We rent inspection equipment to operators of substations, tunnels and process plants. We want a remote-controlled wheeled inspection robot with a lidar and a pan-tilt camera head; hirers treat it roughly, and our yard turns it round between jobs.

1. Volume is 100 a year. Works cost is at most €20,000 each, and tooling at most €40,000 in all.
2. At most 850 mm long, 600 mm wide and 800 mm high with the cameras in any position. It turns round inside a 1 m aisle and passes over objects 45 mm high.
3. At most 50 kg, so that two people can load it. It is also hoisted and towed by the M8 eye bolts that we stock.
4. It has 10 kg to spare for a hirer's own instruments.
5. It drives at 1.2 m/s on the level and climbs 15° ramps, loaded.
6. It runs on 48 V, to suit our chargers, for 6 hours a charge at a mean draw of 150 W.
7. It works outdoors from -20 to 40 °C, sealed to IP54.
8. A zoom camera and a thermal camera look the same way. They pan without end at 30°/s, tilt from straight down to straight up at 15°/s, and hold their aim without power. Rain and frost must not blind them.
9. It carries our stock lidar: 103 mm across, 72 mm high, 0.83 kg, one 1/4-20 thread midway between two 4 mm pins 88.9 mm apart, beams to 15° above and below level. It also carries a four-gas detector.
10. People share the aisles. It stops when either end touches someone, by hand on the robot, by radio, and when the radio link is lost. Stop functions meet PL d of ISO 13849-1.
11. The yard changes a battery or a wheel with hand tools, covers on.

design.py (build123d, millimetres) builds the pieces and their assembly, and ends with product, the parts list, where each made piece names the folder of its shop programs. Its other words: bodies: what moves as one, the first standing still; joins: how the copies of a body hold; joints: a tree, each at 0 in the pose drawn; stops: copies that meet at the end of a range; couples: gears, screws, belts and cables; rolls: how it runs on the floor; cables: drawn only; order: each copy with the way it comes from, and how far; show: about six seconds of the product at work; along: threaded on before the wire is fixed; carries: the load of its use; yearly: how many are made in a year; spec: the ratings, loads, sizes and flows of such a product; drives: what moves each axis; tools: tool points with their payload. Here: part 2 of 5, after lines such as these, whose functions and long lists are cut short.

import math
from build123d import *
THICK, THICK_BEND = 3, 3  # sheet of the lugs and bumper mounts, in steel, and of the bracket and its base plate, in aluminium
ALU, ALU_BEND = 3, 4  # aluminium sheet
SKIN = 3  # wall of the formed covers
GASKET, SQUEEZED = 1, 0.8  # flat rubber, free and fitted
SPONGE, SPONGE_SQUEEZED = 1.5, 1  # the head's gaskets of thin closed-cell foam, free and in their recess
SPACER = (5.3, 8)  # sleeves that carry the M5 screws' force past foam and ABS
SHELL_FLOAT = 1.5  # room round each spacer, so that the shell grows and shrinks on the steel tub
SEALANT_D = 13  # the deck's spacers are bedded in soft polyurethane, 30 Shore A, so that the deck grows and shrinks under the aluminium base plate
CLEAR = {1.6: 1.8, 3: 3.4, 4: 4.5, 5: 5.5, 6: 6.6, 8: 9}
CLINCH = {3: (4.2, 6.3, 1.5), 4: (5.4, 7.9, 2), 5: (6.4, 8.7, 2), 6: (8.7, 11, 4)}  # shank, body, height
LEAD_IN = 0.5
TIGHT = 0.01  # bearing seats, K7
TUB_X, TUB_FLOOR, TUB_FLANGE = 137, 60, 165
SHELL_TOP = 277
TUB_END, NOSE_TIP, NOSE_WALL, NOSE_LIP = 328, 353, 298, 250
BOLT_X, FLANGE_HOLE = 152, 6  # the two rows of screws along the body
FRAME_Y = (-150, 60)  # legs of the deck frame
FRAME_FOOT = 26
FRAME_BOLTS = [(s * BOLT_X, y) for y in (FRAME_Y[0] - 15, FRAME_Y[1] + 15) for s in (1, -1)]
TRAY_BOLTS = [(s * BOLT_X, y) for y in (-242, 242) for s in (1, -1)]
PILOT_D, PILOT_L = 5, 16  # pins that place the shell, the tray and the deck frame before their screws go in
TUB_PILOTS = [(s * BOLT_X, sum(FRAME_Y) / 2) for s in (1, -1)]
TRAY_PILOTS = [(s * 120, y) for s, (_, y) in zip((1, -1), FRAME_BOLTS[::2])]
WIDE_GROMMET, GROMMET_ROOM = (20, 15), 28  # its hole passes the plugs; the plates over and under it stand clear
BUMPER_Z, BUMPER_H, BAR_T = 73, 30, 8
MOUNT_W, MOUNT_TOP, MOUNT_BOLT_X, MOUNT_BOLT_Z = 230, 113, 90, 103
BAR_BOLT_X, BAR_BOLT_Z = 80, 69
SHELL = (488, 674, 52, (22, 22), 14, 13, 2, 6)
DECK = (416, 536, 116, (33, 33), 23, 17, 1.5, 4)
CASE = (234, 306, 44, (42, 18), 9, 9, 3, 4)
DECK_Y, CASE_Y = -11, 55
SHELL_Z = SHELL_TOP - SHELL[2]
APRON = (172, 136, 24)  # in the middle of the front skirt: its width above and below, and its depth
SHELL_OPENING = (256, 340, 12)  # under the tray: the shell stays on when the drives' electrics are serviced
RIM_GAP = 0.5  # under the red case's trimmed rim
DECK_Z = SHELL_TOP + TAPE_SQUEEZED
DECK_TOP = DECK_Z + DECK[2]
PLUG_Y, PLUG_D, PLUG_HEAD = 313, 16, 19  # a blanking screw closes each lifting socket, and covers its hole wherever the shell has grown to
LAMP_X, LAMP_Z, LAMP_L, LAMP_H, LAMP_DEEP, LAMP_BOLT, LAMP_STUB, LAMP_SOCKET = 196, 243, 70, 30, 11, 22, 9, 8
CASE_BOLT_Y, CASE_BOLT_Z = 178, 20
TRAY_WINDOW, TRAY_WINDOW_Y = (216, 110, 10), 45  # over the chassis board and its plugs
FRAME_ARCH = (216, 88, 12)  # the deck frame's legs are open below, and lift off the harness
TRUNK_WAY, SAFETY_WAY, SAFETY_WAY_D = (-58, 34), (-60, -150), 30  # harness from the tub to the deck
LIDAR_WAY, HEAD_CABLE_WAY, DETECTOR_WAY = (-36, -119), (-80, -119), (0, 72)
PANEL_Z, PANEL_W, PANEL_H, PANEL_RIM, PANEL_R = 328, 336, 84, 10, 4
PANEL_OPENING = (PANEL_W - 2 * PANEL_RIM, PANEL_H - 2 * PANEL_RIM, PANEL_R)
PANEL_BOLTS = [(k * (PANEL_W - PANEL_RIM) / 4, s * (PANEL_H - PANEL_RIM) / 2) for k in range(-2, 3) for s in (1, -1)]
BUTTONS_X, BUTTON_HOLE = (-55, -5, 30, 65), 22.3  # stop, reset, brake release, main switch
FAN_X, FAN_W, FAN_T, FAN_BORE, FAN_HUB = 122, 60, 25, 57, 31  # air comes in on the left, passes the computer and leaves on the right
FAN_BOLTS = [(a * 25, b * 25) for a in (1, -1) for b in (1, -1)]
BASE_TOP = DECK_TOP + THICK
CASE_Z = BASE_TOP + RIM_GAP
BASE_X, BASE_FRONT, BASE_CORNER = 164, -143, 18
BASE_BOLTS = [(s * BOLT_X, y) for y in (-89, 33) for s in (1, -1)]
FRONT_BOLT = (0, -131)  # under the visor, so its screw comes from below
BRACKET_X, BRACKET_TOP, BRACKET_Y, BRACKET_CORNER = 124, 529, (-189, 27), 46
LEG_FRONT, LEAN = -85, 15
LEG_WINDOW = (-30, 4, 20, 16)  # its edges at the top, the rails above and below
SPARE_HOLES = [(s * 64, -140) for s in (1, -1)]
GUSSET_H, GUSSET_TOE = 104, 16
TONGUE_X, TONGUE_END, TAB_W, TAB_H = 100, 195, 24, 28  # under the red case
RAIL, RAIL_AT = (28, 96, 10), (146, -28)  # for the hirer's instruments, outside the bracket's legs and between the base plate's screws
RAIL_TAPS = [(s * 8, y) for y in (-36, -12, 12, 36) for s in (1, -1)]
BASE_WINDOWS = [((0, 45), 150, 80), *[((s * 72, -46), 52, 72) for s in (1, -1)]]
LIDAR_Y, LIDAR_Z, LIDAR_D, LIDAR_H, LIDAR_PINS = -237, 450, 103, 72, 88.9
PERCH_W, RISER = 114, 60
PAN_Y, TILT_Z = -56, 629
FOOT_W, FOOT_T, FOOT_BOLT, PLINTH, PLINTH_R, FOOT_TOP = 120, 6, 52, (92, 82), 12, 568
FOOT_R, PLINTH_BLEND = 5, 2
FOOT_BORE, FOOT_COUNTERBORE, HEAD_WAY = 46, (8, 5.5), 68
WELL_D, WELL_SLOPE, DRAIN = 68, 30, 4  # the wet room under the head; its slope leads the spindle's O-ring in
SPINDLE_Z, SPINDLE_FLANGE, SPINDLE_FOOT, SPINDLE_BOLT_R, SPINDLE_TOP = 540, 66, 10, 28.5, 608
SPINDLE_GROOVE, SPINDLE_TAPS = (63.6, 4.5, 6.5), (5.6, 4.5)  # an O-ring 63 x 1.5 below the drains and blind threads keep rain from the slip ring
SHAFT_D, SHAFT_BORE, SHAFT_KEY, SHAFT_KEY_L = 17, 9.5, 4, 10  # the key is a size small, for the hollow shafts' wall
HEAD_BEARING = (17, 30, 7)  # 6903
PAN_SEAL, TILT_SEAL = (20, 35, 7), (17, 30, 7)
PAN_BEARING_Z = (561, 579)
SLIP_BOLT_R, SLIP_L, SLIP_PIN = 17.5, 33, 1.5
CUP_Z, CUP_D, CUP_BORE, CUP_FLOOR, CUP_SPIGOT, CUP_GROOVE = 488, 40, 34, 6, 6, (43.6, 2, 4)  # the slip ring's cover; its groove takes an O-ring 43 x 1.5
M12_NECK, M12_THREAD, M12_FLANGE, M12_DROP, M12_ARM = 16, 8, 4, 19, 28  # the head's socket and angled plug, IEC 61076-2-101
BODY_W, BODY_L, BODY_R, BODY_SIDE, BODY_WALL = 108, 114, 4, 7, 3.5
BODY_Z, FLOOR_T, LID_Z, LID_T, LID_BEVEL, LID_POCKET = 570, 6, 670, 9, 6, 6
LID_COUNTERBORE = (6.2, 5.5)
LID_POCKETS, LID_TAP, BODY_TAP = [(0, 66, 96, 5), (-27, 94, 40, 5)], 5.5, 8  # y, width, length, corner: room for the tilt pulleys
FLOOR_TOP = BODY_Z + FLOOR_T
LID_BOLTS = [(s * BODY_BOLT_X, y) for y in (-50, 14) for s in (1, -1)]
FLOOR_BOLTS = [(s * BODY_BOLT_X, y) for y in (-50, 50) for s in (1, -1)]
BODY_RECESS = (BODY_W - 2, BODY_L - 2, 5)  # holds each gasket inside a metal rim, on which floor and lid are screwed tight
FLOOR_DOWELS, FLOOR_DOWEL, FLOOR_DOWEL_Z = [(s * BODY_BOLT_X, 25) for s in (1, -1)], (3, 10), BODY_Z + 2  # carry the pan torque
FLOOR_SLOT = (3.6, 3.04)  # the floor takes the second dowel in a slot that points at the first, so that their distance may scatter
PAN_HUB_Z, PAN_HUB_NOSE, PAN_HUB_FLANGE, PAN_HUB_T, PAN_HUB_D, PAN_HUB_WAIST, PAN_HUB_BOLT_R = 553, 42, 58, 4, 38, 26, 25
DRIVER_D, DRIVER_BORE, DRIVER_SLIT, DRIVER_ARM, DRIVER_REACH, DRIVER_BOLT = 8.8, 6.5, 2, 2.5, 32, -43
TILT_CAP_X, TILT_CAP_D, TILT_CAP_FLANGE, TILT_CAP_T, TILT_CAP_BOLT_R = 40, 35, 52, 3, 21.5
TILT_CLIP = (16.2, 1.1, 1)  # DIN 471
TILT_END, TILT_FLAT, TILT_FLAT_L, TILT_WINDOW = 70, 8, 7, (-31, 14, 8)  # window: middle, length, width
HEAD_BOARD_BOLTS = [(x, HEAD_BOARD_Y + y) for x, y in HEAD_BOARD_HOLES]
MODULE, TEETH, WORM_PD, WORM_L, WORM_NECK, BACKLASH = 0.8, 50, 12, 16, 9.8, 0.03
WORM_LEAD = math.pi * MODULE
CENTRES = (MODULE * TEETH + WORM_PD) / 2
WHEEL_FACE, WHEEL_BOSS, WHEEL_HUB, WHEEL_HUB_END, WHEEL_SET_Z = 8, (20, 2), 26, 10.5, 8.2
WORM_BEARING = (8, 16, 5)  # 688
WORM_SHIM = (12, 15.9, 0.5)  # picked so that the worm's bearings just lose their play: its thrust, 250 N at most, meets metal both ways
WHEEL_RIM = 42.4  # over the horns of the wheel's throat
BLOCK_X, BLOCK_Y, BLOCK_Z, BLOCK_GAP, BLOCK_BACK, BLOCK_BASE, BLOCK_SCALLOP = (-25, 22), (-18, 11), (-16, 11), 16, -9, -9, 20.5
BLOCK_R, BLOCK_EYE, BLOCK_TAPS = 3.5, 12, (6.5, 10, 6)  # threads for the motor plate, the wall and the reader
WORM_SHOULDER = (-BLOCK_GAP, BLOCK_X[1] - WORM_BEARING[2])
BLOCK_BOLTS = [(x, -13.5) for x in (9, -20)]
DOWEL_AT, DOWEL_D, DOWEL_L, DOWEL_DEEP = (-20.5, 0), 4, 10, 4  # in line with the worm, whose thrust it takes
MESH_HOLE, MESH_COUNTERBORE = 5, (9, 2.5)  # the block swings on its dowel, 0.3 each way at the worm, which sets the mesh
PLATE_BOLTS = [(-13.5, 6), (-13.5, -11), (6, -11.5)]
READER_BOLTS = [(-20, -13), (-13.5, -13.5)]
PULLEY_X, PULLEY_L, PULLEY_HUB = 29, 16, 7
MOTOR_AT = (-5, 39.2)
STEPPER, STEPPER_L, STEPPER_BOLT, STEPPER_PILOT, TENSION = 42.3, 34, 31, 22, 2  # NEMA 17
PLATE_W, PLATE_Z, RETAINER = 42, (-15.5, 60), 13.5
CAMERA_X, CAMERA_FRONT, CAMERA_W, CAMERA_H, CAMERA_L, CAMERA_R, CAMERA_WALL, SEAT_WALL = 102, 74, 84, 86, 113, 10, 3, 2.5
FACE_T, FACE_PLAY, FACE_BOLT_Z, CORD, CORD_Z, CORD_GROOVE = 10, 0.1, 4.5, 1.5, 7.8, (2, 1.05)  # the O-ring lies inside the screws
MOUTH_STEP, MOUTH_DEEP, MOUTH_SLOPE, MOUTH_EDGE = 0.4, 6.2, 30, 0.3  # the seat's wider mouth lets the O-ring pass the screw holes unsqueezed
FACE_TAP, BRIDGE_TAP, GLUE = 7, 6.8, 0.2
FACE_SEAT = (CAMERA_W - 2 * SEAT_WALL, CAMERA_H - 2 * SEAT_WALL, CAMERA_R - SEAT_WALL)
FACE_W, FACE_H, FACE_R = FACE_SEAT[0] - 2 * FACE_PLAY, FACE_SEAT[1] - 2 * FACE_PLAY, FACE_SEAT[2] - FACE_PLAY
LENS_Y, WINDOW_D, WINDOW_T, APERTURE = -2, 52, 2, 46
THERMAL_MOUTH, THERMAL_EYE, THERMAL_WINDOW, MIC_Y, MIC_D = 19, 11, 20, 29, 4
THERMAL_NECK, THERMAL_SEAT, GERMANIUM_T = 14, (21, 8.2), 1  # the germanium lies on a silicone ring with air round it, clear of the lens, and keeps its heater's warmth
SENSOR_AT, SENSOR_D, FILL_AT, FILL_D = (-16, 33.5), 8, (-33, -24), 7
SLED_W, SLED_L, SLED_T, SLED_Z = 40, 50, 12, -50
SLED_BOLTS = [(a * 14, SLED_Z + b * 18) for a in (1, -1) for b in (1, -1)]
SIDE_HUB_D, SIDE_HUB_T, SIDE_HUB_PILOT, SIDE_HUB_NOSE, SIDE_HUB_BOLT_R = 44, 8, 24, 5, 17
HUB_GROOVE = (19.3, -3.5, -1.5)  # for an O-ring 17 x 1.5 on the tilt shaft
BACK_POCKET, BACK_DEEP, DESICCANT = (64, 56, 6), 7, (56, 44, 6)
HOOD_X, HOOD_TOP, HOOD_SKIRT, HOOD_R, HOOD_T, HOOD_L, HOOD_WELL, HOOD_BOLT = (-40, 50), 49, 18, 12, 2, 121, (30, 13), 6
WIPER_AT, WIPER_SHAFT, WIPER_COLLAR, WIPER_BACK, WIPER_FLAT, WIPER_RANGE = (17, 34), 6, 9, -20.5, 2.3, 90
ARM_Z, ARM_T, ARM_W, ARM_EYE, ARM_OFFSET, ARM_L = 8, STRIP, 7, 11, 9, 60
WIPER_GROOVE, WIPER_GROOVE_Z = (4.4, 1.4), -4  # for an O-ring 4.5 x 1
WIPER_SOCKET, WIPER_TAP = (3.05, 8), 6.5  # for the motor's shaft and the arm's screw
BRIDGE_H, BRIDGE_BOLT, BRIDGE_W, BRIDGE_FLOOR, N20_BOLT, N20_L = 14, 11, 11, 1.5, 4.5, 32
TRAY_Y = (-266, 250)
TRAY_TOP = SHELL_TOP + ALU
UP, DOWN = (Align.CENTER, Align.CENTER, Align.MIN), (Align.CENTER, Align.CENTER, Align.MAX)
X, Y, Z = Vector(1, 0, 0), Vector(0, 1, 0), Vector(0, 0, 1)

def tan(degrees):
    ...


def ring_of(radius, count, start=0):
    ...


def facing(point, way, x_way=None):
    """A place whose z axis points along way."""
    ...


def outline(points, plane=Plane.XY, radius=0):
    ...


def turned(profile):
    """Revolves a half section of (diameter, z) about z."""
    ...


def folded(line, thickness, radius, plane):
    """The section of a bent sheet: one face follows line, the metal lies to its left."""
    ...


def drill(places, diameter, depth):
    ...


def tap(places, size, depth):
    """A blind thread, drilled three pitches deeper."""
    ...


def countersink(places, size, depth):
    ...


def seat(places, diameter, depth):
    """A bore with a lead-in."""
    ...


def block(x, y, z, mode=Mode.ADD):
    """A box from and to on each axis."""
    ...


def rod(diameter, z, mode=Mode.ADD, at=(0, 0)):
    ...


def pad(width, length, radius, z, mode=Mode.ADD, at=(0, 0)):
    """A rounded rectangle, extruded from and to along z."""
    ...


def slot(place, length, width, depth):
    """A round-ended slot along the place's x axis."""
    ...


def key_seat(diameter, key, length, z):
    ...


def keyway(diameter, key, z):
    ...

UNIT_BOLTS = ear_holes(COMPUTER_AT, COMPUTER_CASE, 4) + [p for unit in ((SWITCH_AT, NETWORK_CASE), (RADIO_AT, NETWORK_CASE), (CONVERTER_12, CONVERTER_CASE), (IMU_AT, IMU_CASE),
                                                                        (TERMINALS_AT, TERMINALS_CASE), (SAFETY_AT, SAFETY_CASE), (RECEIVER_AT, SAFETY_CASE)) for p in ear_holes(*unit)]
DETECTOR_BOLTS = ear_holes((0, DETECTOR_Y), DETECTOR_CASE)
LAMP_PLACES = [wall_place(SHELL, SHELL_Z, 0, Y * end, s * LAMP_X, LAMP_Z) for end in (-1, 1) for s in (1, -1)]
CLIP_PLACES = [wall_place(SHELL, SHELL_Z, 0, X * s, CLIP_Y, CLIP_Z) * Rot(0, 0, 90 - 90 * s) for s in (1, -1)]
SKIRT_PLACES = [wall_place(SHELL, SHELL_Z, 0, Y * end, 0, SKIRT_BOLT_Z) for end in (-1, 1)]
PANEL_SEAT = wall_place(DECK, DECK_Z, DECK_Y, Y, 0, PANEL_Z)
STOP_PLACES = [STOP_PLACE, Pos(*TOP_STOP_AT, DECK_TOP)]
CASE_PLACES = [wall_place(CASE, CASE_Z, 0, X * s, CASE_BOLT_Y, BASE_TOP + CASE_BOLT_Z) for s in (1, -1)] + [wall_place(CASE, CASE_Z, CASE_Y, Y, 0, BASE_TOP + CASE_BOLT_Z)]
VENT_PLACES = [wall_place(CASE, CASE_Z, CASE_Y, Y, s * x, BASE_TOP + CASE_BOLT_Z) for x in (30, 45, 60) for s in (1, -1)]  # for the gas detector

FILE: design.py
def make_bumper_mount():
    top = BUMPER_Z + BUMPER_H / 2 - THICK
    with BuildPart() as mount:
        line = [(TUB_END, MOUNT_TOP), (TUB_END, top), (NOSE_TIP - THICK, top), (NOSE_TIP - THICK, BUMPER_Z - BUMPER_H / 2)]
        extrude(folded(line, THICK, THICK_BEND, Plane.YZ), MOUNT_W / 2, both=True)
        drill([facing((s * MOUNT_BOLT_X, TUB_END + THICK, MOUNT_BOLT_Z), Y) for s in (1, -1)], CLEAR[6], THICK)
        drill([facing((s * BAR_BOLT_X, NOSE_TIP, BAR_BOLT_Z), Y) for s in (1, -1)], CLEAR[5], THICK)
    return mount.part


# ======== Covers
def cover_body(sizes, bottom, middle, inset=0):
    """The outside of a formed cover, or with an inset its inside."""
    width, length, height, corners, across, down, draft, blend = sizes
    slope = math.degrees(math.atan2(down, across))
    rise = height - down - inset * tan((90 - slope) / 2)
    with BuildPart() as body:
        with BuildSketch(Plane.XY.offset(bottom)) as plan:
            with Locations((0, middle)):
                Rectangle(width - 2 * inset, length - 2 * inset)
            for end, corner in zip((0, -1), corners):
                fillet(plan.vertices().group_by(Axis.Y)[end], corner - inset)
        extrude(amount=rise, taper=draft)
        crease = body.faces().sort_by(Axis.Z)[-1]
        extrude(crease, height - inset - rise, taper=90 - slope)
        fillet([e for e in body.edges() if e.bounding_box().min.Z > bottom + rise - 0.01 and e.bounding_box().size.Z < 0.01], blend - inset)
    return body.part


SHELL_HOLES = [([(*p, SHELL_TOP) for p in FRAME_BOLTS + TRAY_BOLTS], SPACER[1] + 2 * SHELL_FLOAT), ([(0, s * PLUG_Y, SHELL_TOP) for s in (1, -1)], PLUG_D),
               (LAMP_PLACES, LAMP_STUB + 1), ([p * Pos(s * LAMP_BOLT, 0) for p in LAMP_PLACES for s in (1, -1)], CLEAR[4]), (CLIP_PLACES + SKIRT_PLACES, CLEAR[3]),
               ([(*p, SHELL_TOP) for p in TUB_PILOTS], PILOT_D + 1.5)]
DECK_WAYS = [LIDAR_WAY, HEAD_CABLE_WAY, DETECTOR_WAY]
DECK_HOLES = [([(*p, DECK_TOP) for p in (*BASE_BOLTS, FRONT_BOLT)], SEALANT_D), ([(*p, DECK_TOP) for p in DECK_WAYS], WIDE_GROMMET[0]),
              ([PANEL_SEAT * Pos(*p) for p in PANEL_BOLTS], CLEAR[3]), (STOP_PLACES[1:], BUTTON_HOLE)]
CASE_HOLES = [(CASE_PLACES, 4), (VENT_PLACES, 5)]
APRON_Z, APRON_OUT = SHELL_Z - APRON[2], APRON[2] * tan(SHELL[6])
SHELL_BLANK = (SHELL[0] + 2 * APRON_OUT, SHELL[1] + 2 * APRON_OUT, SHELL_TOP - APRON_Z, [r + APRON_OUT for r in SHELL[3]], *SHELL[4:])  # formed as deep as the apron all round


def formed_cover(sizes, bottom, middle, holes):
    with BuildPart() as cover:
        add(cover_body(sizes, bottom, middle))
        add(cover_body(sizes, bottom, middle, SKIN), mode=Mode.SUBTRACT)
        for places, diameter in holes:
            with Locations(*places):
                Cylinder(diameter / 2, 2 * SKIN + 2, mode=Mode.SUBTRACT)
    return cover.part


def make_shell():
    half = [(APRON[1] / 2, APRON_Z), (APRON[0] / 2, SHELL_Z), (SHELL[0], SHELL_Z), (SHELL[0], APRON_Z - 1)]
    with BuildPart() as shell:
        add(formed_cover(SHELL_BLANK, APRON_Z, 0, SHELL_HOLES))
        block((-SHELL[0], SHELL[0]), (0, SHELL[1]), (APRON_Z - 1, SHELL_Z), Mode.SUBTRACT)
        extrude(outline(half + [(-x, z) for x, z in half[::-1]], Plane.XZ), SHELL[1], dir=-Y, mode=Mode.SUBTRACT)
        pad(*SHELL_OPENING, (SHELL_TOP - 2 * SKIN, SHELL_TOP), Mode.SUBTRACT)
    return shell.part


def make_deck():
    with BuildPart() as deck:
        add(formed_cover(DECK, DECK_Z, DECK_Y, DECK_HOLES))
        with BuildSketch(Plane(PANEL_SEAT.position, X, Y)):
            RectangleRounded(*PANEL_OPENING)
        extrude(amount=2 * SKIN, both=True, mode=Mode.SUBTRACT)
    return deck.part


def make_case():
    return formed_cover(CASE, CASE_Z, CASE_Y, CASE_HOLES)


# ======== Under the deck
def make_tray():
    with BuildPart() as tray:
        pad(2 * TUB_FLANGE, TRAY_Y[1] - TRAY_Y[0], 10, (0, ALU), at=(0, sum(TRAY_Y) / 2))
        drill([(*p, ALU) for p in FRAME_BOLTS + TRAY_BOLTS], FLANGE_HOLE, ALU)
        drill([(*p, ALU) for p in TUB_PILOTS], CLEAR[PILOT_D], ALU)
        drill([(*p, ALU) for p in TRAY_PILOTS], PILOT_D, ALU)
        drill([(*p, ALU) for p in UNIT_BOLTS], 3, ALU)
        drill([(*SAFETY_WAY, ALU)], SAFETY_WAY_D, ALU)
        pad(*TRAY_WINDOW, (0, ALU), Mode.SUBTRACT, (0, TRAY_WINDOW_Y))
    return tray.part


def make_deck_frame():
    top, (front, rear) = DECK_TOP - SKIN - ALU, FRAME_Y
    line = [(front - FRAME_FOOT, TRAY_TOP), (front + ALU, TRAY_TOP), (front + ALU, top), (rear - ALU, top), (rear - ALU, TRAY_TOP), (rear + FRAME_FOOT, TRAY_TOP)]
    with BuildPart() as frame:
        extrude(folded(line, ALU, ALU_BEND, Plane.YZ), TUB_FLANGE, both=True)
        with BuildSketch(Plane.XZ):
            with Locations((0, TRAY_TOP)):
                RectangleRounded(FRAME_ARCH[0], 2 * FRAME_ARCH[1], FRAME_ARCH[2])
        extrude(amount=2 * FRAME_Y[0], both=True, mode=Mode.SUBTRACT)
        drill([(*p, TRAY_TOP + ALU) for p in FRAME_BOLTS], CLINCH[5][0], ALU)
        drill([(*p, top + ALU) for p in BASE_BOLTS], CLINCH[5][0], ALU)
        drill([(*FRONT_BOLT, top + ALU)], CLEAR[5], ALU)
        drill([(*p, TRAY_TOP + ALU) for p in TRAY_PILOTS], CLEAR[PILOT_D], ALU)
        drill([(*p, top + ALU) for p in (LIDAR_WAY, HEAD_CABLE_WAY)], GROMMET_ROOM, ALU)
    return frame.part


def make_service_panel():
    with BuildPart() as panel:
        pad(PANEL_W, PANEL_H, PANEL_R, (-ALU, 0))
        drill([(*p, 0) for p in PANEL_BOLTS], CLEAR[3], ALU)
        drill([(x, 0, 0) for x in BUTTONS_X], BUTTON_HOLE, ALU)
        drill([(s * FAN_X, 0, 0) for s in (1, -1)], FAN_BORE - 3, ALU)  # the rim keeps the filter mat in
        drill([(s * FAN_X + x, y, 0) for s in (1, -1) for x, y in FAN_BOLTS], CLEAR[4], ALU)
    return panel.part


def panel_rim(thickness, hole):
    with BuildPart() as rim:
        pad(PANEL_W, PANEL_H, PANEL_R, (0, thickness))
        pad(*PANEL_OPENING, (0, thickness), Mode.SUBTRACT)
        drill([(*p, thickness) for p in PANEL_BOLTS], hole, thickness)
    return rim.part


def make_panel_gasket():
    return panel_rim(GASKET, CLEAR[3])


def make_panel_frame():
    return panel_rim(ALU, CLINCH[3][0])


# ======== Bracket
def leg_y(y, z):
    """Where an edge of the leaning legs lies at height z, from its y at the top."""
    return y + (BRACKET_TOP - 2 * THICK - z) * tan(LEAN)


def make_base_plate():
    heel, perch = leg_y(BRACKET_Y[1], DECK_TOP), LIDAR_Z - THICK
    start = BASE_FRONT - 4  # foot of the lidar's riser
    knee = start - (perch - DECK_TOP) / tan(RISER)
    tongue = heel - 2 * THICK - THICK_BEND
    with BuildPart() as base:
        with BuildSketch(Plane.XY.offset(DECK_TOP)) as plan:
            with Locations((0, (BASE_FRONT + tongue) / 2)):
                Rectangle(2 * BASE_X, tongue - BASE_FRONT)
            fillet(plan.vertices().group_by(Axis.Y)[0], BASE_CORNER)
            with Locations((0, TONGUE_END / 2)):
                RectangleRounded(2 * TONGUE_X, TONGUE_END, 4)
            for at, width, length in BASE_WINDOWS:
                with Locations(at):
                    RectangleRounded(width, length, 10, mode=Mode.SUBTRACT)
            with Locations(*[(s * (PERCH_W + THICK) / 2, BASE_FRONT) for s in (1, -1)]):  # bend reliefs
                SlotOverall(10, THICK, rotation=90, mode=Mode.SUBTRACT)
        extrude(amount=THICK)
        with BuildPart():  # the lidar's perch
            extrude(folded([(LIDAR_Y - PERCH_W / 2, perch), (knee, perch), (start, DECK_TOP), (BASE_FRONT + 10, DECK_TOP)], THICK, THICK_BEND, Plane.YZ), PERCH_W / 2, both=True)
            with BuildSketch(Plane.XY.offset(DECK_TOP)):
                with Locations((0, LIDAR_Y / 2)):
                    SlotCenterToCenter(-LIDAR_Y, PERCH_W, rotation=90)
            extrude(amount=LIDAR_Z - DECK_TOP, mode=Mode.INTERSECT)
        for s in (1, -1):
            with BuildPart():  # gusset
                line = [(tongue, DECK_TOP), (heel, DECK_TOP), (heel - (GUSSET_H + 2) * tan(LEAN), DECK_TOP + GUSSET_H + 2)]
                extrude(folded(line, THICK, THICK_BEND, Plane.YZ.offset(s * BRACKET_X)), BASE_X - BRACKET_X, dir=X * s)
                face = Plane((0, heel, DECK_TOP), x_dir=X, z_dir=(0, -1, -tan(LEAN)))
                corner = [(BRACKET_X, GUSSET_H), (BRACKET_X + 4, GUSSET_H), (BASE_X, GUSSET_TOE + THICK), (BASE_X, 2 * GUSSET_H), (BRACKET_X, 2 * GUSSET_H)]
                extrude(outline([(s * x, v) for x, v in corner], face), 2 * THICK, both=True, mode=Mode.SUBTRACT)
        tabs = [(X * s, Y * CASE_BOLT_Y, TONGUE_X, CASE[0] / 2) for s in (1, -1)] + [(Y, Y * 0, TONGUE_END, CASE_Y + CASE[1] / 2)]
        for way, at, root, wall in tabs:  # for the red case
            foot = wall - SKIN + (THICK + RIM_GAP) * tan(CASE[6]) - 0.15
            line = [(root, DECK_TOP), (foot, DECK_TOP), (foot - (TAB_H + THICK) * tan(CASE[6]), BASE_TOP + TAB_H)]
            extrude(folded(line, THICK, THICK_BEND, Plane(at, x_dir=way, z_dir=way.cross(Z))), TAB_W / 2, both=True)
        drill([p * Pos(0, 0, 1 - SKIN) for p in CASE_PLACES], 3, THICK + 2)
        drill([(*p, BASE_TOP) for p in BASE_BOLTS], FLANGE_HOLE, THICK)
        drill([(0, PAN_Y, BASE_TOP)], HEAD_WAY, THICK)  # lets a driver up to the screws of the spindle and the slip ring's cover
        drill([(*FRONT_BOLT, BASE_TOP)], CLINCH[5][0], THICK)
        drill([(*p, BASE_TOP) for p in (LIDAR_WAY, HEAD_CABLE_WAY)], GROMMET_ROOM, THICK)
        drill([(*p, BASE_TOP) for p in DETECTOR_BOLTS], 3, THICK)
        drill([(0, LIDAR_Y, LIDAR_Z)], 6.8, THICK)
        drill([(s * LIDAR_PINS / 2, LIDAR_Y, LIDAR_Z) for s in (1, -1)], 4.2, THICK)
    return base.part


def make_bracket():
    (front, rear), knee, x = BRACKET_Y, BRACKET_TOP - 2 * THICK, BRACKET_X
    y0, y1, above, below = LEG_WINDOW
    with BuildPart() as bracket:
        extrude(folded([(x, BASE_TOP), (x, BRACKET_TOP), (-x, BRACKET_TOP), (-x, BASE_TOP)], THICK, THICK_BEND, Plane.XZ), -LEG_FRONT + 10, both=True)
        side = [(LEG_FRONT, BRACKET_TOP), (LEG_FRONT, knee), (leg_y(LEG_FRONT, BASE_TOP), BASE_TOP), (leg_y(rear, BASE_TOP), BASE_TOP), (rear, knee), (rear, BRACKET_TOP)]
        extrude(outline(side, Plane.YZ), x, both=True, mode=Mode.INTERSECT)
        high, low = BRACKET_TOP - above, BASE_TOP + below
        extrude(outline([(leg_y(y, z), z) for y, z in ((y0, high), (y0, low), (y1, low), (y1, high))], Plane.YZ, 7), x, both=True, mode=Mode.SUBTRACT)
        with BuildSketch(Plane.XY.offset(BRACKET_TOP - THICK)) as visor:
            with Locations((0, (front + LEG_FRONT) / 2)):
                Rectangle(2 * x, LEG_FRONT - front)
            fillet(visor.vertices().group_by(Axis.Y)[0], BRACKET_CORNER)
            with Locations(*[(s * x, LEG_FRONT - THICK / 2) for s in (1, -1)]):  # bend reliefs
                SlotOverall(2 * (2 * THICK + THICK_BEND), THICK, mode=Mode.SUBTRACT)
        extrude(amount=THICK)
        drill([(0, PAN_Y, BRACKET_TOP)], HEAD_WAY, THICK)
        drill([(a * FOOT_BOLT, PAN_Y + b * FOOT_BOLT, BRACKET_TOP) for a in (1, -1) for b in (1, -1)], CLINCH[6][0], THICK)
        drill([(*p, BRACKET_TOP) for p in SPARE_HOLES], 6, THICK)
    return bracket.part


def make_mount_rail():
    """Its M6 threads have stainless wire inserts, which the yard can renew."""
    width, length, height = RAIL
    with BuildPart() as rail:
        pad(width, length, 3, (0, height))
        drill([(*p, height) for p in RAIL_TAPS], 6, height)
    return rail.part


# ======== Pan
WELL_Z = SPINDLE_Z + SPINDLE_FOOT
DRAINS = [facing(side * across / 2 + Z * WELL_Z, side) for side, across in ((X, PLINTH[0]), (-X, PLINTH[0]), (Y, PLINTH[1]))]  # let rain out from under the pan seal


def make_foot():
    deck = BRACKET_TOP + FOOT_T
    with BuildPart() as foot:
        pad(FOOT_W, FOOT_W, FOOT_R, (BRACKET_TOP, deck))
        pad(*PLINTH, PLINTH_R, (deck, FOOT_TOP))
        fillet([e for e in foot.edges().filter_by_position(Axis.Z, deck, deck) if abs(e.center().X) < PLINTH[0] / 2 + 1 and abs(e.center().Y) < PLINTH[1] / 2 + 1], PLINTH_BLEND)
        seat([(0, 0, FOOT_TOP)], WELL_D, FOOT_TOP - WELL_Z)
        with Locations((0, 0, WELL_Z)):
            Cone(SPINDLE_FLANGE / 2, WELL_D / 2, (WELL_D - SPINDLE_FLANGE) / 2 / tan(WELL_SLOPE), align=DOWN, mode=Mode.SUBTRACT)
        drill([(0, 0, WELL_Z)], SPINDLE_FLANGE, SPINDLE_FOOT)
        seat([facing((0, 0, BRACKET_TOP), -Z)], FOOT_BORE, SPINDLE_Z - BRACKET_TOP)
        drill([(a * FOOT_BOLT, b * FOOT_BOLT, deck) for a in (1, -1) for b in (1, -1)], CLEAR[6], FOOT_T)
        under = [facing((*p, BRACKET_TOP), -Z) for p in ring_of(SPINDLE_BOLT_R, 4, 45)]
        drill(under, CLEAR[4], SPINDLE_Z - BRACKET_TOP)
        drill(under, *FOOT_COUNTERBORE)
        tap([facing((*p, BRACKET_TOP), -Z) for p in ring_of(SPINDLE_BOLT_R, 4)], 3, BODY_TAP)
        drill(DRAINS, DRAIN, PLINTH[1] / 2)
    return foot.part


PAN_WHEEL_Z = FLOOR_TOP - BLOCK_Z[0]
NUT_Z = PAN_WHEEL_Z + WHEEL_HUB_END
RELIEF = (15.5, NUT_Z - 2.5, NUT_Z - 0.5)  # behind the M17 x 1 thread


def make_spindle():
    c, top, d = LEAD_IN, WELL_Z, SPINDLE_FLANGE - 0.05
    root, low, high = SPINDLE_GROOVE[0], SPINDLE_Z + SPINDLE_GROOVE[1], SPINDLE_Z + SPINDLE_GROOVE[2]
    with BuildPart() as spindle:
        turned([(SHAFT_BORE, SPINDLE_Z), (d - 2 * c, SPINDLE_Z), (d, SPINDLE_Z + c), (d, low), (root, low), (root, high), (d, high), (d, top),
                (PAN_SEAL[0], top), (PAN_SEAL[0], PAN_BEARING_Z[0] - 1), (PAN_SEAL[0] - c, PAN_BEARING_Z[0]),
                (SHAFT_D, PAN_BEARING_Z[0]), (SHAFT_D, RELIEF[1]), (RELIEF[0], RELIEF[1]), (RELIEF[0], RELIEF[2]), (SHAFT_D, RELIEF[2]),
                (SHAFT_D, SPINDLE_TOP - c), (SHAFT_D - 2 * c, SPINDLE_TOP), (SHAFT_BORE, SPINDLE_TOP)])
        key_seat(SHAFT_D, SHAFT_KEY, SHAFT_KEY_L, PAN_WHEEL_Z + 1)
        tap([facing((*p, SPINDLE_Z), -Z) for p in ring_of(SPINDLE_BOLT_R, 4, 45)], 4, SPINDLE_TAPS[0])
        tap([facing((*p, SPINDLE_Z), -Z) for p in ring_of(SLIP_BOLT_R, 3)], 3, SPINDLE_TAPS[1])
    return spindle.part


def make_pan_hub():
    bore, c, low, top, d = HEAD_BEARING[1] - TIGHT, LEAD_IN, PAN_BEARING_Z[0] + HEAD_BEARING[2], PAN_BEARING_Z[1] + HEAD_BEARING[2], PAN_HUB_D - 0.04
    step = PAN_HUB_Z + PAN_SEAL[2] + c
    with BuildPart() as hub:
        turned([(PAN_SEAL[1] + 2 * c, PAN_HUB_Z), (PAN_HUB_NOSE, PAN_HUB_Z), (PAN_HUB_NOSE, BODY_Z - PAN_HUB_T), (PAN_HUB_FLANGE, BODY_Z - PAN_HUB_T), (PAN_HUB_FLANGE, BODY_Z),
                (d, BODY_Z), (d, top - c), (d - 2 * c, top), (bore + 2 * c, top), (bore, top - c), (bore, PAN_BEARING_Z[1]), (PAN_HUB_WAIST, PAN_BEARING_Z[1]),
                (PAN_HUB_WAIST, low), (bore, low), (bore, step + c), (bore + 2 * c, step), (PAN_SEAL[1], step), (PAN_SEAL[1], PAN_HUB_Z + c)])
        drill([(*p, BODY_Z) for p in ring_of(PAN_HUB_BOLT_R, 4, 45)], CLEAR[3], PAN_HUB_T)
    return hub.part


def make_pan_spacer():
    """Carries the lock nut's 10 N m from inner ring to inner ring; it is faced to suit its hub, so that the pair just loses its play"""
    c, length = 0.3, PAN_BEARING_Z[1] - PAN_BEARING_Z[0] - HEAD_BEARING[2]
    bore = SHAFT_D + 0.1
    with BuildPart() as spacer:
        turned([(bore + 2 * c, 0), (PAN_SEAL[0], 0), (PAN_SEAL[0], length), (bore + 2 * c, length), (bore, length - c), (bore, c)])
    return spacer.part


def make_slip_ring_cover():
    c, d, under, top = LEAD_IN, FOOT_BORE - 0.1, BRACKET_TOP - THICK, BRACKET_TOP + CUP_SPIGOT
    root, low, high = CUP_GROOVE[0], BRACKET_TOP + CUP_GROOVE[1], BRACKET_TOP + CUP_GROOVE[2]
    with BuildPart() as cup:
        turned([(M12_NECK, CUP_Z), (CUP_D - 2 * c, CUP_Z), (CUP_D, CUP_Z + c), (CUP_D, under), (SPINDLE_FLANGE, under), (SPINDLE_FLANGE, BRACKET_TOP), (d, BRACKET_TOP),
                (d, low), (root, low), (root, high), (d, high), (d, top - c), (d - 2 * c, top), (CUP_BORE, top), (CUP_BORE, CUP_Z + CUP_FLOOR), (M12_NECK, CUP_Z + CUP_FLOOR)])
        drill([(*p, BRACKET_TOP) for p in ring_of(SPINDLE_BOLT_R, 4)], CLEAR[3], THICK)
    return cup.part


PAN_DRIVE = facing((0, CENTRES, PAN_WHEEL_Z), Z, -X)
TILT_WHEEL_X = BODY_W / 2 - BODY_SIDE + BLOCK_Z[0]
TILT_DRIVE = facing((TILT_WHEEL_X, -CENTRES, TILT_Z), -X, Z)
PAN_BLOCK_BOLTS = [PAN_DRIVE * facing((*p, BLOCK_Z[0] - FLOOR_T), -Z) for p in BLOCK_BOLTS]
TILT_BLOCK_BOLTS = [TILT_DRIVE * facing((*p, BLOCK_Z[0] - BODY_SIDE), -Z) for p in BLOCK_BOLTS]
PAN_DOWEL, TILT_DOWEL = (drive * facing((*DOWEL_AT, BLOCK_Z[0] - wall), -Z) for drive, wall in ((PAN_DRIVE, FLOOR_T), (TILT_DRIVE, BODY_SIDE)))


def make_head_floor():
    with BuildPart() as floor:
        pad(BODY_W, BODY_L, BODY_R, (BODY_Z, FLOOR_TOP))
        seat([facing((0, 0, BODY_Z), -Z)], PAN_HUB_D, FLOOR_T)
        drill([(*p, FLOOR_TOP) for p in ring_of(PAN_HUB_BOLT_R, 4, 45) + [(0, DRIVER_BOLT)]], 3, FLOOR_T)
        drill(PAN_BLOCK_BOLTS, MESH_HOLE, FLOOR_T)
        drill(PAN_BLOCK_BOLTS, *MESH_COUNTERBORE)
        drill([PAN_DOWEL], DOWEL_D, FLOOR_T)
        drill([(*p, FLOOR_TOP) for p in FLOOR_BOLTS], CLEAR[3], FLOOR_T)
        drill([(*FLOOR_DOWELS[0], FLOOR_TOP)], FLOOR_DOWEL[0], FLOOR_T)
        slot(Pos(*FLOOR_DOWELS[1], FLOOR_TOP), *FLOOR_SLOT, FLOOR_T)
    return floor.part


BODY_ENDS = (FLOOR_TOP, LID_Z)
BODY_DOWELS, BODY_DOWEL_DEEP = [facing((*p, FLOOR_TOP), -Z) for p in FLOOR_DOWELS], FLOOR_DOWEL_Z + FLOOR_DOWEL[1] + 1 - FLOOR_TOP
BODY_ROOM = (BODY_W - 2 * BODY_SIDE, BODY_L - 2 * BODY_WALL, 3)


def make_head_body():
    with BuildPart() as body:
        pad(BODY_W, BODY_L, BODY_R, BODY_ENDS)
        pad(*BODY_ROOM, BODY_ENDS, Mode.SUBTRACT)
        for z, s in zip(BODY_ENDS, (1, -1)):
            pad(*BODY_RECESS, (z, z + s * SPONGE_SQUEEZED), Mode.SUBTRACT)
        for s in (1, -1):
            side = facing((s * BODY_W / 2, 0, TILT_Z), X * s, Y)
            seat([side], TILT_CAP_D, BODY_SIDE)
            drill([side * Pos(*p) for p in ring_of(TILT_CAP_BOLT_R, 4, 45)], 3, BODY_SIDE)
        drill(TILT_BLOCK_BOLTS, MESH_HOLE, BODY_SIDE)
        drill(TILT_BLOCK_BOLTS, *MESH_COUNTERBORE)
        drill([TILT_DOWEL], DOWEL_D, BODY_SIDE)
        tap([(*p, BODY_ENDS[1]) for p in LID_BOLTS], 3, BODY_TAP)
        tap([facing((*p, BODY_ENDS[0]), -Z) for p in FLOOR_BOLTS], 3, BODY_TAP)
        drill(BODY_DOWELS, FLOOR_DOWEL[0], BODY_DOWEL_DEEP)
        drill(BODY_DOWELS, FLOOR_DOWEL[0] - 0.2, BODY_DOWEL_DEEP + 0.5)
    return body.part


def body_gasket(holes):
    with BuildPart() as gasket:
        pad(*wider(*BODY_RECESS, -0.2), (0, SPONGE))
        pad(*BODY_ROOM, (0, SPONGE), Mode.SUBTRACT)
        drill([(*p, SPONGE) for p in holes], 3.1, SPONGE)
    return gasket.part


def make_head_gasket():
    return body_gasket(LID_BOLTS)


def make_floor_gasket():
    return body_gasket(FLOOR_BOLTS + FLOOR_DOWELS)

def make_head_lid():
    top = LID_Z + LID_T
    with BuildPart() as lid:
        pad(BODY_W, BODY_L, BODY_R, (LID_Z, top))
        for plane, half in ((Plane.XZ, BODY_W / 2), (Plane.YZ, BODY_L / 2)):  # bevels
            for s in (1, -1):
                extrude(outline([(s * half, top), (s * half, top - LID_BEVEL), (s * (half - LID_BEVEL), top)], plane), BODY_L, both=True, mode=Mode.SUBTRACT)
        for y, *size in LID_POCKETS:
            pad(*size, (LID_Z, LID_Z + LID_POCKET), Mode.SUBTRACT, (0, y))
        drill([(*p, top) for p in LID_BOLTS], CLEAR[3], LID_T)
        drill([(*p, top) for p in LID_BOLTS], *LID_COUNTERBORE)
        tap([facing((*p, LID_Z), -Z) for p in HEAD_BOARD_BOLTS], 3, LID_TAP)
    return lid.part


def make_slip_ring_driver():
    """Its slit takes the wires in from the side, and turns the rotor by its pin without holding it."""
    arm = (SPINDLE_TOP + 0.5, SPINDLE_TOP + 0.5 + DRIVER_ARM)
    with BuildPart() as driver:
        rod(DRIVER_D, (SPINDLE_Z + 1, arm[1]))
        rod(12, arm)
        block((-5, 5), (0, -DRIVER_REACH - 5), arm)
        block((-5, 5), (-DRIVER_REACH, -DRIVER_REACH - 5), (FLOOR_TOP, arm[1]))
        block((-5, 5), (-DRIVER_REACH, DRIVER_BOLT - 5), (FLOOR_TOP, FLOOR_TOP + 3))
        rod(DRIVER_BORE, (SPINDLE_Z, arm[1]), Mode.SUBTRACT)
        half = [(DRIVER_SLIT, SPINDLE_Z), (DRIVER_SLIT / 2, SPINDLE_Z + 4), (DRIVER_SLIT / 2, arm[1])]
        extrude(outline(half + [(-x, z) for x, z in half[::-1]], Plane.XZ), DRIVER_D, dir=Y, mode=Mode.SUBTRACT)
        drill([(0, DRIVER_BOLT, FLOOR_TOP + 3)], CLEAR[3], 3)
    return driver.part


# ======== Tilt
TILT_KEY_X = TILT_WHEEL_X - 1


def make_tilt_shaft():
    c, groove = LEAD_IN, TILT_CAP_X - TILT_CLIP[1]
    half = [(SHAFT_D, groove), (TILT_CLIP[0], groove), (TILT_CLIP[0], TILT_CAP_X), (SHAFT_D, TILT_CAP_X), (SHAFT_D, TILT_END - 2 * c), (SHAFT_D - 2 * c, TILT_END), (SHAFT_BORE, TILT_END)]
    with BuildPart() as shaft:
        turned(half + [(d, -z) for d, z in half[::-1]])
        key_seat(SHAFT_D, SHAFT_KEY, SHAFT_KEY_L, TILT_KEY_X)
        slot(facing((SHAFT_D / 2, 0, TILT_WINDOW[0]), X, Z), *TILT_WINDOW[1:], SHAFT_D / 2)  # the camera wires go in here
        for end in (1, -1):
            for s in (1, -1):  # flats for the hubs' set screws
                block((-SHAFT_D, SHAFT_D), (s * TILT_FLAT, s * SHAFT_D), (end * (TILT_END - TILT_FLAT_L), end * TILT_END), Mode.SUBTRACT)
    return shaft.part


TILT_CAP_L = BODY_W / 2 - TILT_CAP_X + TILT_CAP_T


def make_tilt_cap():
    bore, c, d, flange, seal = HEAD_BEARING[1] - TIGHT, LEAD_IN, TILT_CAP_D - 0.04, TILT_CAP_L - TILT_CAP_T, TILT_CAP_L - TILT_SEAL[2] - LEAD_IN
    with BuildPart() as cap:
        turned([(bore + 2 * c, 0), (d - 2 * c, 0), (d, c), (d, flange), (TILT_CAP_FLANGE, flange), (TILT_CAP_FLANGE, TILT_CAP_L), (bore + 2 * c, TILT_CAP_L), (bore, TILT_CAP_L - c),
                (bore, seal), (PAN_HUB_WAIST, seal), (PAN_HUB_WAIST, HEAD_BEARING[2]), (bore, HEAD_BEARING[2]), (bore, c)])
        countersink([(*p, TILT_CAP_L) for p in ring_of(TILT_CAP_BOLT_R, 4, 45)], 3, TILT_CAP_T)
    return cap.part


SIDE_HUB_SETS = [facing((s * SIDE_HUB_D / 2, 0, SIDE_HUB_T / 2), X * s) for s in (1, -1)]


def make_camera_hub():
    c, d, (root, low, high) = LEAD_IN, SIDE_HUB_PILOT - 0.05, HUB_GROOVE
    with BuildPart() as hub:
        turned([(SHAFT_D + 2 * c, -SIDE_HUB_NOSE), (d - 2 * c, -SIDE_HUB_NOSE), (d, c - SIDE_HUB_NOSE), (d, 0), (SIDE_HUB_D, 0), (SIDE_HUB_D, SIDE_HUB_T),
                (SHAFT_D, SIDE_HUB_T), (SHAFT_D, high), (root, high), (root, low), (SHAFT_D, low), (SHAFT_D, c - SIDE_HUB_NOSE)])
        drill([(*p, SIDE_HUB_T) for p in ring_of(SIDE_HUB_BOLT_R, 4, 45)], 3, SIDE_HUB_T)
        drill(SIDE_HUB_SETS, 4, SIDE_HUB_D / 2)
    return hub.part


# ======== Worm drive
WORM_OD, WORM_ROOT = WORM_PD + 2 * MODULE, WORM_PD - 2.5 * MODULE
WORM_ENDS = (WORM_SHOULDER[0] - WORM_BEARING[2], PULLEY_X + PULLEY_L)
WORM_FLAT = (PULLEY_X - 1, PULLEY_X + PULLEY_HUB + 1)
BLOCK_BORE = BLOCK_X[1] - WORM_ENDS[0] + WORM_SHIM[2]  # its depth; H7, so that the outer rings slide


def worm_gap(diameter):
    """The width of the worm's groove at a diameter."""
    return (WORM_LEAD + BACKLASH) / 2 + (diameter - WORM_PD) * tan(20)


def make_worm():
    d, c, half, over = WORM_BEARING[0], 0.3, WORM_L / 2, WORM_OD + 0.4
    groove = outline([(u / 2, s * worm_gap(u) / 2) for u, s in ((WORM_ROOT, -1), (over, -1), (over, 1), (WORM_ROOT, 1))], Plane.XZ)
    with BuildPart() as turn:
        sweep(groove, Edge.make_helix(WORM_LEAD, WORM_LEAD, WORM_PD / 2), is_frenet=True)
    with BuildPart() as worm:
        turned([(0, WORM_ENDS[0]), (d - 2 * c, WORM_ENDS[0]), (d, WORM_ENDS[0] + c), (d, WORM_SHOULDER[0]), (WORM_NECK, WORM_SHOULDER[0]), (WORM_NECK, -half), (WORM_OD, -half),
                (WORM_OD, half), (WORM_NECK, half), (WORM_NECK, WORM_SHOULDER[1]), (d, WORM_SHOULDER[1]), (d, WORM_ENDS[1] - c), (d - 2 * c, WORM_ENDS[1]), (0, WORM_ENDS[1])])
        for k in range(-4, 4):
            add(Pos(0, 0, k * WORM_LEAD) * turn.part, mode=Mode.SUBTRACT)
        block((d / 2 - 0.5, d), (-d, d), WORM_FLAT, Mode.SUBTRACT)
    return worm.part


WHEEL_PD = MODULE * TEETH


def wheel_flank(z, v, side):
    """The point of the wheel that a flank of the worm touches at the height z, v from the worm's axis."""
    r, deep, rise, pitch = math.hypot(v, z), v - WORM_PD / 2, WORM_LEAD / (2 * math.pi), WHEEL_PD / 2
    along = side * (WORM_LEAD + BACKLASH - worm_gap(2 * r)) / 2 + rise * math.atan2(z, v)
    touch = deep / (side * tan(20) * v / r + rise * z / r ** 2)
    radius, angle = math.hypot(touch, pitch - deep), math.atan2(touch, pitch - deep) - (touch - along) / pitch
    return radius * math.cos(angle), radius * math.sin(angle)


def make_worm_wheel():
    """Throated: its flanks wrap the worm's and touch them along lines, with 200 MPa at 3 N m and 255 at 5."""
    half, low, sections = WHEEL_FACE / 2, -WHEEL_FACE / 2 - WHEEL_BOSS[1], []
    for z in [k * (half + 0.2) / 2 for k in range(-2, 3)]:
        root, top = math.sqrt((WORM_PD / 2 + 1.25 * MODULE) ** 2 - z ** 2), WORM_PD / 2 - 1.5 * MODULE
        left, right = ([wheel_flank(z, v, side) for v in (root, (root + top) / 2, top)] for side in (1, -1))
        with BuildSketch(Plane.XY.offset(z)) as section:
            with BuildLine():
                ThreePointArc(*left)
                Line(left[2], right[2])
                ThreePointArc(*right[::-1])
                Line(right[0], left[0])
            make_face()
        sections.append(section.sketch)
    with BuildPart() as gap:
        loft(sections)
    with BuildPart() as wheel:
        rod(WHEEL_RIM, (-half, half))
        Torus(CENTRES, WORM_PD / 2 - MODULE, mode=Mode.SUBTRACT)
        with PolarLocations(0, TEETH, 180 / TEETH):
            add(gap.part, mode=Mode.SUBTRACT)
        rod(WHEEL_BOSS[0], (low, 0))
        rod(WHEEL_HUB, (0, WHEEL_HUB_END))
        seat([(0, 0, WHEEL_HUB_END), facing((0, 0, low), -Z)], SHAFT_D, WHEEL_HUB_END - low)
        keyway(SHAFT_D, SHAFT_KEY, (low, WHEEL_HUB_END))
        drill([facing((-WHEEL_HUB / 2, 0, WHEEL_SET_Z), -X)], 3, WHEEL_HUB / 2)
    return wheel.part


def make_worm_block():
    with BuildPart() as carrier:
        block(BLOCK_X, BLOCK_Y, BLOCK_Z)
        pad(2 * BLOCK_GAP, 40, BLOCK_R, (BLOCK_BASE, BLOCK_Z[1]), Mode.SUBTRACT, (0, BLOCK_BACK + 20))
        rod(2 * BLOCK_SCALLOP, BLOCK_Z, Mode.SUBTRACT, (0, CENTRES))
        seat([facing((BLOCK_X[1], 0, 0), X)], WORM_BEARING[1], BLOCK_BORE)
        drill([facing((BLOCK_X[0], 0, 0), -X)], BLOCK_EYE, 5)
        tap([facing((BLOCK_X[1], *p), X) for p in PLATE_BOLTS], 3, BLOCK_TAPS[0])
        tap([facing((*p, BLOCK_Z[0]), -Z) for p in BLOCK_BOLTS], 4, BLOCK_TAPS[1])
        drill([facing((*DOWEL_AT, BLOCK_Z[0]), -Z)], DOWEL_D, DOWEL_DEEP + 1)
        drill([facing((*DOWEL_AT, BLOCK_Z[0]), -Z)], DOWEL_D - 0.2, DOWEL_DEEP + 1.5)
        tap([(*p, BLOCK_Z[1]) for p in READER_BOLTS], 3, BLOCK_TAPS[2])
    return carrier.part


STEPPER_BOLTS = [(MOTOR_AT[0] + a * STEPPER_BOLT / 2, MOTOR_AT[1] + b * STEPPER_BOLT / 2) for a in (1, -1) for b in (1, -1)]


def make_motor_plate():
    with BuildPart() as plate:
        pad(PLATE_W, PLATE_Z[1] - PLATE_Z[0], 3, (0, ALU), at=(MOTOR_AT[0], sum(PLATE_Z) / 2))
        drill([(0, 0, ALU)], RETAINER, ALU)  # holds the bearing's outer ring
        drill([(*p, ALU) for p in PLATE_BOLTS], CLEAR[3], ALU)
        slot(facing((*MOTOR_AT, ALU), Z, Y), STEPPER_PILOT + 0.3 + TENSION, STEPPER_PILOT + 0.3, ALU)  # the motor slides to tension its belt
        for p in STEPPER_BOLTS:
            slot(facing((*p, ALU), Z, Y), CLEAR[3] + TENSION, CLEAR[3], ALU)
    return plate.part


# ======== Cameras
CAP_BOLTS = [facing((0, s * CAMERA_H / 2, z), Y * s) for z in (-FACE_BOLT_Z, FACE_BOLT_Z - CAMERA_L) for s in (1, -1)]
FACE_TAPS = [facing((0, s * (FACE_H / 2 + MOUTH_STEP), -FACE_BOLT_Z), Y * s) for s in (1, -1)]
HOOD_TAPS = [facing((0, CAMERA_H / 2, s * HOOD_BOLT - CAMERA_L / 2), Y) for s in (1, -1)]
SLED_PLACES = [facing((x, -CAMERA_H / 2, z), -Y) for x, z in SLED_BOLTS]


def camera_side(side):
    """Where the tilt axis meets a housing's wall that faces the head; side is 1 for the zoom camera."""
    return facing((-side * CAMERA_W / 2, 0, -CAMERA_FRONT), X * -side, Z)


def wider(width, length, radius, by):
    return width + 2 * by, length + 2 * by, radius + by


def end_seat():
    """The room for an end plate: lead-in, mouth, a slope that squeezes the O-ring, and the sealing face."""
    with BuildPart() as room:
        pad(*FACE_SEAT, (-FACE_T, 0))
        pad(*wider(*FACE_SEAT, MOUTH_STEP), (-MOUTH_DEEP, 0))
        for z, by, step, slope in ((0, MOUTH_STEP + MOUTH_EDGE, MOUTH_EDGE, 45), (-MOUTH_DEEP, MOUTH_STEP, MOUTH_STEP, MOUTH_SLOPE)):
            with BuildSketch(Plane.XY.offset(z).reverse()):
                RectangleRounded(*wider(*FACE_SEAT, by))
            extrude(amount=step / tan(slope), taper=slope)
    return room.part


def camera_housing(side):
    with BuildPart() as housing:
        pad(CAMERA_W, CAMERA_H, CAMERA_R, (-CAMERA_L, 0))
        pad(CAMERA_W - 2 * CAMERA_WALL, CAMERA_H - 2 * CAMERA_WALL, CAMERA_R - CAMERA_WALL, (-CAMERA_L, 0), Mode.SUBTRACT)
        room = end_seat()
        add([room, Pos(0, 0, -CAMERA_L) * Rot(0, 180, 0) * room], mode=Mode.SUBTRACT)
        drill([camera_side(side)], SIDE_HUB_PILOT, CAMERA_WALL)
        countersink([camera_side(side) * Pos(*p) for p in ring_of(SIDE_HUB_BOLT_R, 4, 45)] + CAP_BOLTS + SLED_PLACES, 3, CAMERA_WALL)
        drill(HOOD_TAPS, 3, CAMERA_WALL)
    return housing.part


def make_zoom_housing():
    return camera_housing(1)


def make_thermal_housing():
    return camera_housing(-1)


def end_plate():
    """The blank of faceplates and backs, with its O-ring groove and its two threads."""
    width, deep = CORD_GROOVE
    groove = (-CORD_Z - width / 2, -CORD_Z + width / 2)
    pad(*wider(FACE_W, FACE_H, FACE_R, MOUTH_STEP), (-MOUTH_DEEP, 0))
    pad(FACE_W, FACE_H, FACE_R, (groove[1], 0))
    pad(FACE_W - 2 * deep, FACE_H - 2 * deep, FACE_R - deep, groove)
    pad(FACE_W, FACE_H, FACE_R, (-FACE_T, groove[0]))
    chamfer(edges().group_by(Axis.Z)[0], LEAD_IN)
    tap(FACE_TAPS, 3, FACE_TAP)


BRIDGE_BOLTS = [(WIPER_AT[0] + s * BRIDGE_BOLT, WIPER_AT[1] - 1) for s in (1, -1)]


def make_zoom_face():
    with BuildPart() as face:
        end_plate()
        drill([(0, LENS_Y, 0)], APERTURE, FACE_T)
        drill([(0, LENS_Y, 0)], WINDOW_D + GLUE, WINDOW_T)
        drill([(*WIPER_AT, 0)], WIPER_SHAFT, FACE_T)
        drill([(*SENSOR_AT, 0)], SENSOR_D, FACE_T)
        drill([(*FILL_AT, 0)], FILL_D, FACE_T)
        tap([facing((*p, -FACE_T), -Z) for p in BRIDGE_BOLTS], 3, BRIDGE_TAP)
    return face.part


def make_thermal_face():
    with BuildPart() as face:
        end_plate()
        drill([(0, LENS_Y, 0)], THERMAL_NECK, FACE_T)
        with Locations((0, LENS_Y, 0)):
            Cone(THERMAL_NECK / 2, THERMAL_MOUTH / 2, (THERMAL_MOUTH - THERMAL_NECK) / 2 * tan(30), align=DOWN, mode=Mode.SUBTRACT)
        drill([facing((0, LENS_Y, -FACE_T), -Z)], *THERMAL_SEAT)
        drill([(0, MIC_Y, 0)], MIC_D, FACE_T)
    return face.part


def make_window_ring():
    with BuildPart() as ring:
        rod(THERMAL_SEAT[0] - GLUE, (-GASKET, 0))
        drill([(0, 0, 0)], THERMAL_EYE, GASKET)
    return ring.part


def make_camera_back():
    with BuildPart() as back:
        end_plate()
        pad(*BACK_POCKET, (-FACE_T, BACK_DEEP - FACE_T), Mode.SUBTRACT)
    return back.part


def make_sled():
    with BuildPart() as sled:
        Box(SLED_W, SLED_L, SLED_T, align=UP)
        drill([(x, z - SLED_Z, SLED_T) for x, z in SLED_BOLTS], CLEAR[3], SLED_T)
    return sled.part


def make_hood():
    (inner, outer), roof = HOOD_X, CAMERA_H / 2
    with BuildPart() as hood:
        with BuildSketch() as section:
            with BuildLine():
                Polyline((inner, HOOD_TOP - 4), (inner, HOOD_TOP), (outer, HOOD_TOP), (outer, HOOD_SKIRT), (outer - HOOD_T, HOOD_SKIRT), (outer - HOOD_T, HOOD_TOP - HOOD_T),
                         (inner + HOOD_T, HOOD_TOP - HOOD_T), (inner + HOOD_T, HOOD_TOP - 4), close=True)
            make_face()
            for corner, radius in (((outer, HOOD_TOP), HOOD_R), ((outer - HOOD_T, HOOD_TOP - HOOD_T), HOOD_R - HOOD_T), ((inner, HOOD_TOP), 3), ((inner + HOOD_T, HOOD_TOP - HOOD_T), 1)):
                fillet(section.vertices().sort_by_distance(corner)[0], radius)
        extrude(amount=HOOD_L / 2, both=True)
        fillet(hood.edges().filter_by(Axis.X).group_by(Axis.Y)[0], 14)
        top = facing((0, HOOD_TOP - HOOD_T, 0), Y, Z)
        with BuildSketch(Plane(top)):
            SlotOverall(HOOD_WELL[0] + 2 * HOOD_T, HOOD_WELL[1] + 2 * HOOD_T)
        extrude(amount=roof - HOOD_TOP + HOOD_T)
        slot(top * Pos(0, 0, HOOD_T), *HOOD_WELL, HOOD_TOP - roof - 3)
        drill([facing((0, HOOD_TOP, s * HOOD_BOLT), Y) for s in (1, -1)], CLEAR[3], HOOD_TOP - roof)
    return hood.part


# ======== Wiper: the origin is its pivot on the faceplate
WIPER_PARK = Rot(0, 0, WIPER_RANGE / 2)
WIPER_SET = WIPER_PARK * facing((0, -WIPER_COLLAR / 2, WIPER_BACK + 3.5), -Y)  # the set screw stands out, and meets a stop on the bridge at each end of the stroke


def make_wiper_shaft():
    d, (root, width), top = WIPER_SHAFT - 0.05, WIPER_GROOVE, ARM_Z + ARM_T - 0.1
    with BuildPart() as shaft:
        turned([(0, WIPER_BACK), (WIPER_COLLAR, WIPER_BACK), (WIPER_COLLAR, -FACE_T - 0.1), (d, -FACE_T - 0.1), (d, WIPER_GROOVE_Z - width), (root, WIPER_GROOVE_Z - width),
                (root, WIPER_GROOVE_Z), (d, WIPER_GROOVE_Z), (d, top), (0, top)])
        drill([facing((0, 0, WIPER_BACK), -Z)], *WIPER_SOCKET)
        drill([WIPER_SET], 3, WIPER_COLLAR / 2)
        tap([(0, 0, top)], 3, WIPER_TAP)
        for s in (1, -1):
            block((s * WIPER_FLAT, s * d), (-d, d), (ARM_Z, top), Mode.SUBTRACT)
    return shaft.part
